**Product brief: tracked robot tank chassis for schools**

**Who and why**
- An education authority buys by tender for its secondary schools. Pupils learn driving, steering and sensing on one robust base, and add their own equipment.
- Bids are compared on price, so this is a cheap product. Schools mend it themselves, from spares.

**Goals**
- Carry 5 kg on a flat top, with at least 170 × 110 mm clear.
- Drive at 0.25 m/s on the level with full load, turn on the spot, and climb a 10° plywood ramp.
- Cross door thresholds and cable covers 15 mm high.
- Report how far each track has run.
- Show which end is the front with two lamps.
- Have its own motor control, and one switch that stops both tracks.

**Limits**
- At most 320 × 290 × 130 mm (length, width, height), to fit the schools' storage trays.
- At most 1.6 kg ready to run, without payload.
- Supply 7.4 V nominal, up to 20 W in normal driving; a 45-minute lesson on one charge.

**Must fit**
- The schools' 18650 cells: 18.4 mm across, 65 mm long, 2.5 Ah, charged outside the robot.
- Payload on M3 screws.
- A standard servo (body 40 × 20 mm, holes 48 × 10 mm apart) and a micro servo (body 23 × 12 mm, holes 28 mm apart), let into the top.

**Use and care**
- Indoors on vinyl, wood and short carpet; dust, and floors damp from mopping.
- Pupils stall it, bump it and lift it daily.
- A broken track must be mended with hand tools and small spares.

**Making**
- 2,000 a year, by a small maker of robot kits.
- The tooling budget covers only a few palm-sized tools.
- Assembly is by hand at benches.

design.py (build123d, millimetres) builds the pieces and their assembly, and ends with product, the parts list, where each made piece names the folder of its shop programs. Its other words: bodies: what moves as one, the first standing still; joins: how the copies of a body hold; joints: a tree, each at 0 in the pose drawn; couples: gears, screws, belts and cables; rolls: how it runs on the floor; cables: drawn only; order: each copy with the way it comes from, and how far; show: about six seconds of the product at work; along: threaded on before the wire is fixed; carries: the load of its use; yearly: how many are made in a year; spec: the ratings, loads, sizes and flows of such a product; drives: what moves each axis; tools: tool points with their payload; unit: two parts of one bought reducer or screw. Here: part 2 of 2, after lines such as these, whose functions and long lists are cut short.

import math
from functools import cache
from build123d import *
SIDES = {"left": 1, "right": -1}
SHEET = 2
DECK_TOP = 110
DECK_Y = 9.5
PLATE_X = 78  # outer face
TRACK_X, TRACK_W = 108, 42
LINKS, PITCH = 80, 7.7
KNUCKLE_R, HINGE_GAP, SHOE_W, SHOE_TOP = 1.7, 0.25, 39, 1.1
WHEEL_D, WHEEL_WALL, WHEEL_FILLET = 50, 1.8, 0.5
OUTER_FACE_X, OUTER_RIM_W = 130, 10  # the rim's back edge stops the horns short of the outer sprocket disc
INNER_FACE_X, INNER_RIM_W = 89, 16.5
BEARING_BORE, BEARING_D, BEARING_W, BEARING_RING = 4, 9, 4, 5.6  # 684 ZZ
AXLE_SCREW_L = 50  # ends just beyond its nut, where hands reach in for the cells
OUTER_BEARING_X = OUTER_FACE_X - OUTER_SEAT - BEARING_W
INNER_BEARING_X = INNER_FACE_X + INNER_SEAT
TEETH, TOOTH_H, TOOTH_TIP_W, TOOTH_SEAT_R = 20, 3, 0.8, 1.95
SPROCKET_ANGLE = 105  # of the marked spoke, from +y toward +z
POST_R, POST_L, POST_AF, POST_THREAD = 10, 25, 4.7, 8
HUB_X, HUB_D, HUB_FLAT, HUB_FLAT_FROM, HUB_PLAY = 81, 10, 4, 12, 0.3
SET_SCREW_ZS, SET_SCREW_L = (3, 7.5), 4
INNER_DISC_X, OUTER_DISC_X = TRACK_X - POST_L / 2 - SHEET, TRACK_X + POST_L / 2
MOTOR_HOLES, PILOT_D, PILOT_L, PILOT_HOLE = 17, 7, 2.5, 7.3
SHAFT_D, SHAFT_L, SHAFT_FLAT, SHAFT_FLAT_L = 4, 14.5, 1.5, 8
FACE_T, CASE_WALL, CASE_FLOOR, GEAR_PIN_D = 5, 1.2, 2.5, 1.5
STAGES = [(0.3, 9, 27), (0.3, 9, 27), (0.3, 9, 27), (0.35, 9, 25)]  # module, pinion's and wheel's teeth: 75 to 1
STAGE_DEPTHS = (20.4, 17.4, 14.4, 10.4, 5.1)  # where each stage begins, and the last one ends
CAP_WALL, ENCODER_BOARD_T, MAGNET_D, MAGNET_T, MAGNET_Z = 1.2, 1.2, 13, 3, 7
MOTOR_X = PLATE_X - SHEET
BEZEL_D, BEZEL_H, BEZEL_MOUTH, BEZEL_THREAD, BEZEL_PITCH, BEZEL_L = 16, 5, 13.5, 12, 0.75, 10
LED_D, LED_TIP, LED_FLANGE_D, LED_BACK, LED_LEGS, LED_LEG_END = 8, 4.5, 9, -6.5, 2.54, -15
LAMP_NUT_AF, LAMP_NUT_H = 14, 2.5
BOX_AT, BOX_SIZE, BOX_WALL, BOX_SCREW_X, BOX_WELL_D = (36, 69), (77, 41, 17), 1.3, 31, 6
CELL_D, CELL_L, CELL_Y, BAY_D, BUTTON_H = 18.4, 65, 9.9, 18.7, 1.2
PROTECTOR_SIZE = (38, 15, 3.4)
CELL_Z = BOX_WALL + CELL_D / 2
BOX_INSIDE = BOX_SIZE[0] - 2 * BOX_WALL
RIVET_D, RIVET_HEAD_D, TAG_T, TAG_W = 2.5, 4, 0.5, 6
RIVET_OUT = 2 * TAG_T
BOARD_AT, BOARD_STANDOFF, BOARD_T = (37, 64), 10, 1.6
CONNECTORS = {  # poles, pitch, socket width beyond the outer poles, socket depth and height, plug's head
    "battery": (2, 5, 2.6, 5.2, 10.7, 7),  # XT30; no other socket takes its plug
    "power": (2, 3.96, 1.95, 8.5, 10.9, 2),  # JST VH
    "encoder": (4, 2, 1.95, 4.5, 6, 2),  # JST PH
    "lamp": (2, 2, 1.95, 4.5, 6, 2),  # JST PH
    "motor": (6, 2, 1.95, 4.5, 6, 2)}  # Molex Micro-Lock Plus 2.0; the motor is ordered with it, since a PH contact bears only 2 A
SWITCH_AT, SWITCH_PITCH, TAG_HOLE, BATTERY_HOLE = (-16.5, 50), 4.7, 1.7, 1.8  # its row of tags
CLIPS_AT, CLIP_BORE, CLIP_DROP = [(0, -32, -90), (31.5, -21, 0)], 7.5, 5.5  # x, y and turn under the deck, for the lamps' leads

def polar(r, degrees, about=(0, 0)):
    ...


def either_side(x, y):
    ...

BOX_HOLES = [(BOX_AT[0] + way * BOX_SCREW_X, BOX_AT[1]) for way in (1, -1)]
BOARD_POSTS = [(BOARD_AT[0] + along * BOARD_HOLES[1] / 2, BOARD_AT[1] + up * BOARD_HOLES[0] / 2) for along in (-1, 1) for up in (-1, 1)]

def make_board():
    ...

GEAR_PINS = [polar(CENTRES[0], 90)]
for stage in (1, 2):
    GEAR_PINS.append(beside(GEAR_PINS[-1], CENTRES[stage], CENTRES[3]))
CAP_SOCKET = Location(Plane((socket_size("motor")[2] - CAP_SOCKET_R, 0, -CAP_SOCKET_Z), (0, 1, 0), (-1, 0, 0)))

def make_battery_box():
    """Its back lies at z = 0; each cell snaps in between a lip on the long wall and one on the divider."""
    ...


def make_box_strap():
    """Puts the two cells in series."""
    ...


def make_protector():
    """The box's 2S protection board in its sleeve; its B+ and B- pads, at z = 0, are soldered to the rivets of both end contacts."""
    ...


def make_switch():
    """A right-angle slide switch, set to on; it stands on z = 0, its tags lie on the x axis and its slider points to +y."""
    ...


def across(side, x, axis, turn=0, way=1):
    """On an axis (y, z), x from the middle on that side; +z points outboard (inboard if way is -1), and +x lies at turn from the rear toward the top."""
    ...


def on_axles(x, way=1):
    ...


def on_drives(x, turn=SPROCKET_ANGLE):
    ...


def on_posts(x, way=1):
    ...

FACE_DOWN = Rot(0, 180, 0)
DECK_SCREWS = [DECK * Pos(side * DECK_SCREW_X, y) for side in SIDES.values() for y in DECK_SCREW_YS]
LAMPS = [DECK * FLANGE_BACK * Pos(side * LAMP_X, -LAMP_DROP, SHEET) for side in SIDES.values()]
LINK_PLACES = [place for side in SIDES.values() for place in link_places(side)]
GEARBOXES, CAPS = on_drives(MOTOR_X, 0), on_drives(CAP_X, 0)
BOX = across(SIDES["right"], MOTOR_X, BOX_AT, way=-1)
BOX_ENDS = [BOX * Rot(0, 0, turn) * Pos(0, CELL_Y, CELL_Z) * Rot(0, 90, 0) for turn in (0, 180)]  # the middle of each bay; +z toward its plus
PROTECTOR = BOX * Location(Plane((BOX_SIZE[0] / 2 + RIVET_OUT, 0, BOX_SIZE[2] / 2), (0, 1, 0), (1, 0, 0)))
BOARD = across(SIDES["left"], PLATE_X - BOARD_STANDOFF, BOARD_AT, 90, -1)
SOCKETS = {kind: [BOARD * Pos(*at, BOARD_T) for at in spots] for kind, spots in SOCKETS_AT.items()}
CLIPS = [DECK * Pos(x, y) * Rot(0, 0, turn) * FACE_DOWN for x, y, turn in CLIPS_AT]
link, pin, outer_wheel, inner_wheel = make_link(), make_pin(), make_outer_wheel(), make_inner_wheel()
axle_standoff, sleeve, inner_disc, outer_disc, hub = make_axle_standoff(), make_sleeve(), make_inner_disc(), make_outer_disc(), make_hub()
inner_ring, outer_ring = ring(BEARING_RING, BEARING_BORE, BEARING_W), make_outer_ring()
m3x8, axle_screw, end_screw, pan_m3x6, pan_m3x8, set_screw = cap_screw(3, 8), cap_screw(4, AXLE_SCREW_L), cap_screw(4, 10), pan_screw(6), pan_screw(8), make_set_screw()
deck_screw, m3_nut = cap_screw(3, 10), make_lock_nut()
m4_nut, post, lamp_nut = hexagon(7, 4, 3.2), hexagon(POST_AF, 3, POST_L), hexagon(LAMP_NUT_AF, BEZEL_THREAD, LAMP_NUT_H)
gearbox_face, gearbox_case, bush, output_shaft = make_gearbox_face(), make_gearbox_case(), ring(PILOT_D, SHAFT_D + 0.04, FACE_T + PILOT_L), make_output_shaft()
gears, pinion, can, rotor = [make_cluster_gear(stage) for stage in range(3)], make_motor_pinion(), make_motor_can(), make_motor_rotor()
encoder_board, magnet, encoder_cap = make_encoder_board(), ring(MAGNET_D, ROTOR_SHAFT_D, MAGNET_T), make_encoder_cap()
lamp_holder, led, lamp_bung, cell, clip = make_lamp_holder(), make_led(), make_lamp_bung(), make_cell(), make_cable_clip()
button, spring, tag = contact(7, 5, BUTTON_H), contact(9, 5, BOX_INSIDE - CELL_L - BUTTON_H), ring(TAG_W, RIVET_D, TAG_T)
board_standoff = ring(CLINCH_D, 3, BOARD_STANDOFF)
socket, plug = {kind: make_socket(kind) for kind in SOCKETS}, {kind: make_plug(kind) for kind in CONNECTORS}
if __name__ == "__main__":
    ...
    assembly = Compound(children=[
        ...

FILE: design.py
        *[at * Pos(0, 0, SHEET) * deck_screw for at in DECK_SCREWS],  # Deck screw
        *[at * Pos(0, 0, -SHEET) * FACE_DOWN * m3_nut for at in DECK_SCREWS],  # Deck nut
        *[at * lamp_holder for at in LAMPS],  # Lamp holder
        *[at * led for at in LAMPS],  # LED
        *[at * lamp_bung for at in LAMPS],  # Lamp bung
        *[at * Pos(0, 0, -SHEET) * FACE_DOWN * lamp_nut for at in LAMPS],  # Lamp nut
        *[at * gearbox_face for at in GEARBOXES],  # Gearbox face
        *[at * gearbox_case for at in GEARBOXES],  # Gearbox case
        *[at * Pos(0, 0, -FACE_T) * bush for at in GEARBOXES],  # Output bush
        *[at * output_shaft for at in on_drives(MOTOR_X)],  # Output shaft
        *[at * Pos(*GEAR_PINS[0]) * gears[0] for at in GEARBOXES],  # First gear
        *[at * Pos(*GEAR_PINS[1]) * gears[1] for at in GEARBOXES],  # Second gear
        *[at * Pos(*GEAR_PINS[2]) * gears[2] for at in GEARBOXES],  # Third gear
        *[at * pinion for at in GEARBOXES],  # Motor pinion
        *[at * can for at in CAPS],  # Motor can
        *[at * rotor for at in CAPS],  # Motor rotor
        *[at * encoder_board for at in CAPS],  # Encoder board
        *[at * Pos(0, 0, -MAGNET_Z - MAGNET_T) * magnet for at in CAPS],  # Encoder magnet
        *[at * encoder_cap for at in CAPS],  # Encoder cap
        *[at * CAP_SOCKET * plug["motor"] for at in CAPS],  # Motor plug
        *[at * Pos(*hole) * pan_m3x6 for at in on_drives(PLATE_X, 0) for hole in either_side(MOTOR_HOLES / 2, 0)],  # Motor screw
        *[at * hub for at in on_drives(HUB_X)],  # Drive hub
        *[at * Pos(SHAFT_FLAT + SET_SCREW_L, 0, z) * Rot(0, 90, 0) * set_screw for at in on_drives(HUB_X) for z in SET_SCREW_ZS],  # Set screw
        *[at * inner_disc for at in on_drives(INNER_DISC_X)],  # Inner sprocket disc
        *[at * outer_disc for at in on_drives(OUTER_DISC_X)],  # Outer sprocket disc
        *[at * post for at in on_posts(INNER_DISC_X + SHEET)],  # Sprocket post
        *[at * m3x8 for at in on_posts(INNER_DISC_X, -1) + on_posts(OUTER_DISC_X + SHEET)],  # Post screw
        *[at * end_screw for at in on_drives(OUTER_DISC_X + SHEET)],  # Hub screw
        *[at * outer_wheel for at in on_axles(OUTER_FACE_X)],  # Outer wheel
        *[at * inner_wheel for at in on_axles(INNER_FACE_X, -1)],  # Inner wheel
        *[at * inner_ring for at in on_axles(OUTER_BEARING_X) + on_axles(INNER_BEARING_X)],  # Bearing inner ring
        *[at * outer_ring for at in on_axles(OUTER_BEARING_X) + on_axles(INNER_BEARING_X)],  # Bearing outer ring
        *[at * sleeve for at in on_axles(INNER_BEARING_X + BEARING_W)],  # Bearing sleeve
        *[at * axle_standoff for at in on_axles(PLATE_X)],  # Axle stand-off
        *[at * axle_screw for at in on_axles(OUTER_BEARING_X + BEARING_W)],  # Axle screw
        *[at * m4_nut for at in on_axles(MOTOR_X, -1)],  # Axle nut
        *[at * link for at in LINK_PLACES],  # Track link
        *[at * Pos(SHOE_W / 2, 0, 0) * Rot(0, 90, 0) * pin for at in LINK_PLACES],  # Track pin
        BOX * make_battery_box(),  # Battery box-1
        *[across(SIDES["right"], MOTOR_X - BOX_WALL, at, way=-1) * pan_m3x8 for at in BOX_HOLES],  # Box screw
        *[across(SIDES["right"], PLATE_X, at) * m3_nut for at in BOX_HOLES],  # Box nut
        *[at * Pos(0, 0, BOX_INSIDE / 2) * FACE_DOWN * button for at in BOX_ENDS],  # Plus contact
        *[at * Pos(0, 0, -BOX_INSIDE / 2) * spring for at in BOX_ENDS],  # Spring contact
        BOX * Location(Plane((-BOX_SIZE[0] / 2, 0, CELL_Z), (0, 1, 0), (-1, 0, 0))) * make_box_strap(),  # Series strap-1
        *[BOX * Pos(BOX_SIZE[0] / 2, way * CELL_Y, CELL_Z) * Rot(0, 90, 0) * tag for way in (1, -1)],  # Lead tag
        PROTECTOR * make_protector(),  # Protection board-1
        *[at * Pos(0, 0, BOX_INSIDE / 2 - BUTTON_H - CELL_L) * cell for at in BOX_ENDS],  # Cell
        *[across(SIDES["left"], PLATE_X, at, way=-1) * board_standoff for at in BOARD_POSTS],  # Board stand-off
        BOARD * make_board(),  # Driver board-1
        *[across(SIDES["left"], PLATE_X - BOARD_STANDOFF - BOARD_T, at, way=-1) * pan_m3x6 for at in BOARD_POSTS],  # Board screw
        BOARD * Pos(*SWITCH_AT, BOARD_T) * make_switch(),  # Main switch-1
        *[at * socket["battery"] for at in SOCKETS["battery"]],  # Battery socket
        *[at * plug["battery"] for at in SOCKETS["battery"]],  # Battery plug
        *[at * socket["power"] for at in SOCKETS["power"]],  # Power socket
        *[at * plug["power"] for at in SOCKETS["power"]],  # Power plug
        *[at * socket["encoder"] for at in SOCKETS["encoder"]],  # Encoder socket
        *[at * plug["encoder"] for at in SOCKETS["encoder"]],  # Encoder plug
        *[at * socket["lamp"] for at in SOCKETS["lamp"]],  # Lamp socket
        *[at * plug["lamp"] for at in SOCKETS["lamp"]],  # Lamp plug
        *[at * clip for at in CLIPS],  # Cable clip
    ])


def copies(piece, numbers):
    return [f"{piece}-{k}" for k in (range(1, numbers + 1) if isinstance(numbers, int) else numbers)]


def thread(male, d, pitch, z0, z1, x=0):
    return {"male": male, "d": d, "pitch": pitch, "from": [x, 0, z0], "to": [x, 0, z1]}


def wire(d, colour, *stations):
    return {"d": d, "finish": f"{colour} plastic", "through": [["frame", list(at), list(way)] for at, way in stations]}


def pole(place, kind, k):
    """Where wire k leaves a plug."""
    poles, pitch, _, _, high, head = CONNECTORS[kind]
    return (place * Pos((k - (poles - 1) / 2) * pitch, 0, high + head)).position


def through_clip(n, k):
    """Wire k of those that lie side by side in clip n."""
    return [((CLIPS[n] * Pos(1.4 * (k - 1.5), along, CLIP_DROP)).position, CLIPS[n].y_axis.direction) for along in (-4, 4)]


def motor_loom(n, side):
    """Motor plus and minus, then the encoder's supply, channels A and B, and ground."""
    wires = []
    for k, colour in enumerate(("red", "brown", "orange", "#b8402a", "#c87850", "#5a2a20")):
        start, fan = pole(CAPS[n] * CAP_SOCKET, "motor", k), 1.7 * (k - 2.5)
        end = pole(SOCKETS["power"][n], "power", k) if k < 2 else pole(SOCKETS["encoder"][n], "encoder", k - 2)
        if side > 0:  # hangs forward and under the motor
            way = [((30, -52, 75 + fan), (1, 0, -0.5)), ((43, -38, 61 + fan), (0.1, 1, -0.4)), ((43, -16, 57 + fan), (0, 1, 0))]
            home = [((43, end.Y - 10, end.Z), (0, 1, 0))]
        else:  # turns back between the two caps, and crosses behind the left motor, below the servo
            way = [((start.X / 2, start.Y + start.X / 2, start.Z), (1, 0, 0)), ((0, start.Y, start.Z), (0, 1, 0)), ((0, -18, start.Z), (0, 1, 0)), ((16, -3, start.Z - 4), (1, 0.1, -0.2))]
            home = [((32, -1 + 2 * k, end.Z + 3 * (1 - k)), (1, 0.2, 0))] if k < 2 else [((36 - fan, 16, 72 - fan / 2), (0.1, 1, 0)), ((40 - fan, end.Y - 14, end.Z), (0.2, 1, 0))]
        wires.append(wire(1.4 if k < 2 else 1.2, colour, (start, (0, -1, 0)), *way, *home, (end, (1, 0, 0))))
    return wires


def lamp_lead(n, side):
    """Back under the deck; the right one crosses above the motors."""
    back = -LAMPS[n].z_axis.direction
    wires = []
    for k, colour in enumerate(("red", "black")):
        start, lane = (LAMPS[n] * Pos((0.5 - k) * LED_LEGS, 0, LED_LEG_END)).position, 2 * n + k
        end = pole(SOCKETS["lamp"][n], "lamp", k)
        crossing = [] if side > 0 else [((start.X, -45, 102), (0, 1, 0)), *through_clip(0, lane)]
        wires.append(wire(1.2, colour, (start, back), *crossing, *through_clip(1, lane), ((47 - 1.5 * lane, end.Y - 12, end.Z + 2), (0.2, 1, -0.4)), (end, (1, 0, 0))))
    return wires


def battery_lead(k, colour):
    """From the protection board's P- or P+ across the bay, behind the cells, with slack to pull the plug."""
    start = (PROTECTOR * Pos(5 * (k - 0.5), PROTECTOR_SIZE[1] / 2, PROTECTOR_SIZE[2] / 2)).position
    end = pole(SOCKETS["battery"][0], "battery", k)
    return wire(2, colour, (start, (1, 0, 0)), ((-10, start.Y + 10, (start.Z + end.Z) / 2), (1, 0, -0.3)), (end, (1, 0, 0)))


def middle_tap():
    """From the series strap along the box's upper wall to the protection board's BM, so that each cell is watched."""
    long, wide, _ = BOX_SIZE
    end = long / 2 + RIVET_OUT + PROTECTOR_SIZE[2] / 2
    stations = [(-long / 2 - TAG_T, 0, 180), (-long / 2 - 5.5, 5, 90), (-long / 2 - 5.5, wide / 2 - 1, 90), (-long / 2, wide / 2 + 4, 0), (end - 5, wide / 2 + 4, 0), (end, PROTECTOR_SIZE[0] / 2, -90)]
    return wire(1, "blue", *[((BOX * Pos(x, y, CELL_Z)).position, (0, *polar(1, way))) for x, y, way in stations])


GOLD, STEEL = "gold", "stainless steel"
MOTOR = "25GA-370 DC gear motor 9 V 150 rpm, 1.2 A rated, 4.5 A stalled, spur gearbox 75:1, Hall encoder for 3.3 V"
MOTOR_PARTS = {  # material, finish, grams
    "Gearbox case": ("zinc", "zinc steel", 17), "Output bush": ("sintered bronze", "bronze", 1.4), "Output shaft": ("steel", "steel", 4),
    "First gear": ("steel", "steel", 1), "Second gear": ("steel", "steel", 1), "Third gear": ("steel", "steel", 1.5), "Motor pinion": ("brass", "brass", 0.06),
    "Motor can": ("steel", "zinc steel", 42), "Motor rotor": ("steel", "copper", 21),
    "Encoder board": ("FR4", "green plastic", 1.2), "Encoder magnet": ("ferrite", "dark grey plastic", 1.5), "Encoder cap": ("ABS", "black plastic", 2.3)}
GEAR_TRAIN = [("rotor", "Motor pinion"), ("first gear", "First gear"), ("second gear", "Second gear"), ("third gear", "Third gear"), ("drive", "Output shaft")]  # joint, piece
BATTERY_BOX = "battery box 2 x 18650 in series 7.4 V 10 A, with 2S protection board"
LAMP_HOLDER = "LED holder 8 mm chrome M12x0.75"
WHEEL_NAMES = [f"{side} wheel {k}" for side in SIDES for k in range(1, 6)]
UP, DOWN, LEFT, RIGHT = [0, 0, 1], [0, 0, -1], [1, 0, 0], [-1, 0, 0]
LAMP_OUT = list(LAMPS[0].z_axis.direction)


def sprocket_copies(n):
    posts = range(3 * n + 1, 3 * n + 4)
    return [f"{piece}-{n + 1}" for piece in ("Output shaft", "Drive hub", "Inner sprocket disc", "Outer sprocket disc", "Hub screw")] + \
        copies("Set screw", (2 * n + 1, 2 * n + 2)) + copies("Sprocket post", posts) + copies("Post screw", [*posts, *(k + 6 for k in posts)])


def track_numbers(n):
    return range(n * LINKS + 1, (n + 1) * LINKS + 1)


def hinge(name, body, at):
    return {"name": name, "type": "hinge", "on": "frame", "moves": body, "at": list(at.position), "axis": [1, 0, 0]}


def run(left, right, seconds):
    """The sprocket feeds it a pitch a tooth, and it turns the road wheels by their rims."""
    move = {"roll": (left + right) / 2}
    for name, travel in zip(SIDES, (left, right)):
        move[f"{name} drive"] = 360 * travel / (TEETH * PITCH)
        move.update({f"{name} wheel {k}": 360 * travel / (math.pi * WHEEL_D) for k in range(1, 6)})
    return {"move": move, "seconds": seconds}


def put(names, way, travel):
    return {"put": [names] if isinstance(names, str) else names, "from": list(way), "travel": travel}


def side_steps(n, name, side):
    """Sprocket and road wheels of one side."""
    out, inward, posts, wheels = (side, 0, 0), (-side, 0, 0), range(3 * n + 1, 3 * n + 4), range(5 * n + 1, 5 * n + 6)
    steps = [
        {"group": f"{name} sprocket", "steps": [
            {"put": [f"Inner sprocket disc-{n + 1}"]}, put(copies("Sprocket post", posts), out, 10), put(copies("Post screw", posts), inward, 12),
            put(f"Outer sprocket disc-{n + 1}", out, 10), put(copies("Post screw", [k + 6 for k in posts]), out, 12),
            put(f"Drive hub-{n + 1}", inward, 35), put(f"Hub screw-{n + 1}", out, 14)]},
        put(f"@{name} sprocket", out, 20), put(copies("Set screw", (2 * n + 1, 2 * n + 2)), (0, *polar(1, SPROCKET_ANGLE)), 6)]
    for k in wheels:
        steps += [{"group": WHEEL_NAMES[k - 1], "steps": [
            {"put": [f"Inner wheel-{k}"]}, put([f"Bearing outer ring-{k + 10}", f"Bearing inner ring-{k + 10}"], inward, 12), put(f"Bearing sleeve-{k}", out, 20),
            {"group": f"outer cup {k}", "steps": [{"put": [f"Outer wheel-{k}"]}, put([f"Bearing outer ring-{k}", f"Bearing inner ring-{k}"], out, 14)]}, put(f"@outer cup {k}", out, 20),
            put(f"Axle screw-{k}", out, 70), put(f"Axle stand-off-{k}", inward, 40)]}, put(f"@{WHEEL_NAMES[k - 1]}", out, 75)]
    return steps + [put(copies("Axle nut", wheels), inward, 18)]


def track_steps(n, name, side):
    """Three strips are pinned in a jig that nests their links, and laid on; three more pins close the loop while the rear axle stands forward in its slot."""
    tread = {k: LINK_PLACES[k - 1].z_axis.direction for k in track_numbers(n)}
    top_seat = SPROCKET_ANGLE - 360 / TEETH
    steps, closing = [], []
    for strip, first, last, way in (("front", top_seat, 180, top_seat + 180 / TEETH), ("rear", 0, top_seat, top_seat - 180 / TEETH), ("lower", -180, 0, -90)):
        links = [k for k in tread if first < math.degrees(math.atan2(tread[k].Z, tread[k].Y)) <= last]
        closing += [k for k in links if n * LINKS + (k - 2) % LINKS + 1 not in links]
        pins = copies("Track pin", [k for k in links if k not in closing])
        steps += [{"group": f"{name} {strip} strip", "steps": [*[put(f"Track link-{k}", tread[k], 15) for k in links], put(pins, (side, 0, 0), 45)]},
                  put(f"@{name} {strip} strip", (0, *polar(1, way)), 90)]
    return steps + [put(copies("Track pin", closing), (side, 0, 0), 45)]


product = {
    "name": "Tracked robot tank chassis",
    "yearly": 2000,
    "pieces": {
        "Deck": {"folder": "deck", "material": "aluminium 5052-H32", "finish": GOLD},
        "Left side plate": {"folder": "left_side_plate", "material": "aluminium 5052-H32", "finish": GOLD},
        "Right side plate": {"folder": "right_side_plate", "material": "aluminium 5052-H32", "finish": GOLD},
        "Inner sprocket disc": {"folder": "inner_sprocket_disc", "material": "aluminium 6061-T6", "finish": GOLD},
        "Outer sprocket disc": {"folder": "outer_sprocket_disc", "material": "aluminium 6061-T6", "finish": GOLD},
        "Drive hub": {"folder": "drive_hub", "material": "stainless steel 303", "finish": STEEL},
        "Outer wheel": {"folder": "outer_wheel", "material": "ABS", "finish": "#9ba3b1 plastic"},
        "Inner wheel": {"folder": "inner_wheel", "material": "ABS", "finish": "#2b2d31 plastic"},
        "Axle stand-off": {"folder": "axle_standoff", "material": "aluminium 6061-T6", "finish": "#1e1e20 aluminium"},
        "Bearing sleeve": {"folder": "bearing_sleeve", "material": "brass C360", "finish": "brass"},
        "Track link": {"folder": "track_link", "material": "acetal (POM)", "finish": "black plastic"},  # keeps its pitch in damp air
        "Track pin": {"folder": "track_pin", "material": "stainless steel 304", "finish": STEEL},
        "Driver board": {"folder": "driver_board", "material": "FR4", "finish": "green plastic"},
        "Deck screw": {"bought": "ISO4762 M3x10", "finish": "zinc steel"},
        "Deck nut": {"bought": "ISO10511 M3"},
        "Motor screw": {"bought": "ISO7045 M3x6"},
        "Set screw": {"bought": "ISO4026 M3x4", "finish": "blackened steel"},
        "Post screw": {"bought": "ISO4762 M3x8", "finish": "zinc steel"},
        "Hub screw": {"bought": "ISO4762 M4x10", "finish": "zinc steel"},
        "Axle screw": {"bought": f"ISO4762 M4x{AXLE_SCREW_L}", "finish": "blackened steel"},
        "Axle nut": {"bought": "ISO4032 M4"},
        "Bearing inner ring": {"bought": "BEARING 684"},
        "Bearing outer ring": {"bought": "BEARING 684"},
        "Board stand-off": {"bought": f"STANDOFF M3x{BOARD_STANDOFF}"},
        "Box screw": {"bought": "ISO7045 M3x8"},
        "Box nut": {"bought": "ISO10511 M3"},
        "Board screw": {"bought": "ISO7045 M3x6"},
        "Cell": {"bought": "CELL 18650"},
        "Sprocket post": {"bought": f"hexagon spacer M3 x {POST_L} female-female", "material": "brass", "finish": "brass", "grams": 3,
                          "threads": [thread(False, 3, 0.5, 0, POST_THREAD), thread(False, 3, 0.5, POST_L, POST_L - POST_THREAD)]},
        **{piece: {"bought": MOTOR, "material": material, "finish": finish, "grams": grams} for piece, (material, finish, grams) in MOTOR_PARTS.items()},
        "Gearbox face": {"bought": MOTOR, "material": "zinc", "finish": "zinc steel", "grams": 14,
                         "threads": [thread(False, 3, 0.5, 0, -FACE_T, x) for x, _ in either_side(MOTOR_HOLES / 2, 0)]},
        "Lamp holder": {"bought": LAMP_HOLDER, "material": "brass", "finish": "chrome", "grams": 7, "threads": [thread(True, BEZEL_THREAD, BEZEL_PITCH, 0, -BEZEL_L)]},
        "Lamp nut": {"bought": "panel nut M12x0.75", "material": "brass", "finish": "chrome", "grams": 1.2, "threads": [thread(False, BEZEL_THREAD, BEZEL_PITCH, 0, LAMP_NUT_H)]},
        "Lamp bung": {"bought": "nylon bung for 8 mm LED holder", "material": "PA6", "finish": "white plastic", "grams": 0.4},
        "LED": {"bought": "LED 8 mm white 3 V 20 mA", "material": "acrylic", "finish": "clear", "grams": 0.7},
        "Battery box": {"bought": BATTERY_BOX, "material": "PP", "finish": "black plastic", "grams": 12},
        "Plus contact": {"bought": BATTERY_BOX, "material": "steel", "finish": "nickel", "grams": 0.3},
        "Spring contact": {"bought": BATTERY_BOX, "material": "steel", "finish": "nickel", "grams": 0.5},
        "Series strap": {"bought": BATTERY_BOX, "material": "steel", "finish": "nickel", "grams": 0.5},
        "Lead tag": {"bought": BATTERY_BOX, "material": "steel", "finish": "nickel", "grams": 0.1},
        "Protection board": {"bought": BATTERY_BOX, "material": "FR4", "finish": "black plastic", "grams": 3},
        "Main switch": {"bought": "slide switch SS-12D11, right angle, 2 A", "material": "PA6", "finish": "black plastic", "grams": 1.5},
        "Battery socket": {"bought": "XT30UPB-M socket 2 poles 15 A", "material": "PA6", "finish": "yellow plastic", "grams": 1},
        "Battery plug": {"bought": "XT30U-F plug 2 poles 15 A", "material": "PA6", "finish": "yellow plastic", "grams": 1},
        "Power socket": {"bought": "JST VH socket 2 poles 10 A", "material": "PA6", "finish": "white plastic", "grams": 0.7},
        "Power plug": {"bought": "JST VH plug 2 poles 10 A", "material": "PA6", "finish": "white plastic", "grams": 0.9},
        "Encoder socket": {"bought": "JST PH socket 4 poles 2 A", "material": "PA6", "finish": "white plastic", "grams": 0.2},
        "Encoder plug": {"bought": "JST PH plug 4 poles 2 A", "material": "PA6", "finish": "white plastic", "grams": 0.3},
        "Lamp socket": {"bought": "JST PH socket 2 poles 2 A", "material": "PA6", "finish": "white plastic", "grams": 0.1},
        "Lamp plug": {"bought": "JST PH plug 2 poles 2 A", "material": "PA6", "finish": "white plastic", "grams": 0.2},
        "Motor plug": {"bought": "Molex Micro-Lock Plus plug 6 poles 2.0 pitch 4.7 A", "material": "PA6", "finish": "white plastic", "grams": 0.4},
        "Cable clip": {"bought": "self-adhesive cable clip 7.5 mm", "material": "PA6", "finish": "black plastic", "grams": 0.4},
    },
    "bodies": {
        "frame": ["Deck-1"],
        **{f"{name} sprocket": sprocket_copies(n) for n, name in enumerate(SIDES)},
        **{f"{name} {joint}": [f"{piece}-{n}"] for n, name in enumerate(SIDES, 1) for joint, piece in GEAR_TRAIN[1:-1]},
        **{f"{name} rotor": [f"Motor rotor-{n}", f"Motor pinion-{n}", f"Encoder magnet-{n}"] for n, name in enumerate(SIDES, 1)},
        **{name: [f"Outer wheel-{k}", f"Inner wheel-{k}", *copies("Bearing outer ring", (k, k + 10))] for k, name in enumerate(WHEEL_NAMES, 1)},
    },
    "joins": [
        *[[f"Outer wheel-{k}", f"Inner wheel-{k}", "glue"] for k in range(1, 11)],  # solvent-welded
        # The press only centres a bearing: it lies shut in between the wheel's shoulder and the clamped axle
        *[[f"Bearing outer ring-{k + past}", f"{cup}-{k}", "press"] for k in range(1, 11) for cup, past in (("Outer wheel", 0), ("Inner wheel", 10))],
        *[[f"Track pin-{k}", f"Track link-{k}", "press"] for k in range(1, 2 * LINKS + 1)],
        *[[standoff, "Left side plate-1", "press"] for standoff in copies("Board stand-off", 4)],  # clinched after anodising
        *[[f"{a}-{k}", f"{b}-{k}", how] for k in (1, 2) for a, b, how in (("Lamp bung", "Lamp holder", "press"), ("Motor plug", "Encoder cap", "press"))],
        *[[f"{kind.title()} socket-{k + 1}", "Driver board-1", "solder"] for kind in SOCKETS for k in range(len(SOCKETS[kind]))],
        *[[f"{kind.title()} plug-{k + 1}", f"{kind.title()} socket-{k + 1}", "press"] for kind in SOCKETS for k in range(len(SOCKETS[kind]))],  # the power and motor plugs also latch
        ["Main switch-1", "Driver board-1", "solder"],
        *[["Protection board-1", rivet, "solder"] for rivet in ("Plus contact-1", "Spring contact-2")],
        *[[name, "Battery box-1", "snap"] for name in copies("Cell", 2)],
        *[[name, "Deck-1", "glue"] for name in copies("Cable clip", 2)],  # by their adhesive pads
    ],
    "joints": [
        *[hinge(f"{name} drive", f"{name} sprocket", at) for name, at in zip(SIDES, on_drives(TRACK_X))],
        *[hinge(name, name, at) for name, at in zip(WHEEL_NAMES, on_axles(TRACK_X))],
        *[hinge(f"{name} {joint}", f"{name} {joint}", at * Pos(*pin, -depth)) for name, at in zip(SIDES, GEARBOXES)
          for (joint, _), pin, depth in zip(GEAR_TRAIN, [(0, 0), *GEAR_PINS], STAGE_DEPTHS)],
    ],
    "couples": [{"follows": f"{name} {GEAR_TRAIN[k][0]}", "drive": f"{name} {GEAR_TRAIN[k + 1][0]}", "ratio": -STAGES[k][2] / STAGES[k][1],
                 "between": [f"{GEAR_TRAIN[k][1]}-{n}", f"{GEAR_TRAIN[k + 1][1]}-{n}"], "unit": True} for n, name in enumerate(SIDES, 1) for k in (3, 2, 1, 0)],
    "rolls": {"along": [0, -1, 0], "wheels": []},
    # Ratings at the motor's 9 V; on the 7.4 V pack it runs free at 740 degrees a second and stalls at 0.76 N m
    "drives": [{"joint": f"{name} drive", "by": [f"Motor can-{n}", f"Motor rotor-{n}"], "rated": 0.29, "peak": 0.93, "speed": 900, "brake": False} for n, name in enumerate(SIDES, 1)],
    "tools": [{"on": "Deck-1", "at": [0, DECK_Y, DECK_TOP], "payload_kg": 5}],
    "carries": [{"on": ["Deck-1"], "newtons": 50}],
    # Rails
    #   VM    two 18650 cells in series, 7.4 V (8.4 V full), 10 A, behind the box's protection board (B+ and B- on the rivets, BM by the blue wire; it opens under 2.9 V a cell and on a short):
    #         AWG 18 lead, XT30 plug J1 (15 A), 10 A fuse F1, Q3 against reversed cells, main transistor Q2 (35 A each). 2.4 A at rated load, 8.4 A stalled, 9.2 A at most
    #   3V3   regulator U4 from VM, 0.8 A: controller U1 and both encoders, 0.15 A
    # Loads
    #   left, right motor     four 35 A transistors on driver U2, U3 (DRV8701), which keeps their dead time and chops at 4.5 A, also on reversing; VH plug J2, J3 (10 A); the two AWG 22 wires of its loom;
    #                         motor plug (4.7 A). 1.2 A rated, 4.2 A stalled; resettable fuse F2, F3 (1.6 A) holds the rated current on a warm board and opens on a jammed track
    #   left, right encoder   two inputs of U1 each, fed from 3V3; PH plug J4, J5; the four thin wires of its loom; 10 mA
    #   left, right lamp      transistor Q1 and 270 ohms each from VM; PH plug J6, J7; its red and black lead; 20 mA
    #   stop                  the main switch at the rear turns Q2 off, which cuts VM. There are no brakes: with open inputs each bridge shorts its motor, but only while VM is on; once VM is cut, nothing shorts the motors yet
    "cables": [
        *[w for n, side in enumerate(SIDES.values()) for w in motor_loom(n, side) + lamp_lead(n, side)],
        battery_lead(0, "black"), battery_lead(1, "red"), middle_tap()],
    # Axle nuts (0.8 N m), set screws and the screws of motors, sprockets and board take medium threadlocker, which no join lists
    "order": [
        {"put": ["Deck-1"]},
        put(copies("Cable clip", 2), DOWN, 10),
        put(copies("Lamp holder", 2), LAMP_OUT, 15),
        *[put(copies(piece, 2), [-v for v in LAMP_OUT], 22) for piece in ("Lamp nut", "LED", "Lamp bung")],
        {"group": "left plate", "steps": [
            {"put": ["Left side plate-1"]}, put(copies("Board stand-off", 4), LEFT, 14),
            {"group": "board", "steps": [
                {"put": ["Driver board-1"]}, put(["Main switch-1", "Battery socket-1", *copies("Power socket", 2), *copies("Encoder socket", 2), *copies("Lamp socket", 2)], RIGHT, 10)]},
            put("@board", RIGHT, 20), put(copies("Board screw", 4), RIGHT, 10)]},
        {"group": "right plate", "steps": [
            {"put": ["Right side plate-1"]},
            put(["Battery box-1", "Series strap-1", "Protection board-1", *copies("Lead tag", 2), *copies("Plus contact", 2), *copies("Spring contact", 2)], LEFT, 25),
            put(copies("Box screw", 2), LEFT, 26), put(copies("Box nut", 2), RIGHT, 10)]},
        put("@left plate", DOWN, 10), put("@right plate", DOWN, 10), put(copies("Deck screw", 8), UP, 14), put(copies("Deck nut", 8), DOWN, 8),
        *[step for n, (name, side) in enumerate(SIDES.items()) for step in (
            {"put": [f"{piece}-{n + 1}" for piece in ("Gearbox face", *MOTOR_PARTS)], "path": [[-side * (SHAFT_L + 0.3), 0, 0], [0, 0, -70]]},
            put(copies("Motor screw", (2 * n + 1, 2 * n + 2)), (side, 0, 0), 10))],
        *[step for n, (name, side) in enumerate(SIDES.items()) for step in side_steps(n, name, side) + track_steps(n, name, side)],
        put([*copies("Power plug", 2), *copies("Encoder plug", 2), *copies("Lamp plug", 2), "Battery plug-1"], RIGHT, 12), put(copies("Motor plug", 2), (0, -1, 0), 10),
        put(copies("Cell", 2), LEFT, 25),
    ],
    "show": [{"light": True, "seconds": 0.5}, run(400, 400, 2), run(520, 280, 1), run(400, 400, 1), run(0, 0, 2)],
    "spec": {"size": [260, 278, 110], "grams": 1400, "volts": 7.4, "watts": 20,
             "loads": [{"joint": f"{name} drive", "newton_metres": 0.93} for name in SIDES]},
}
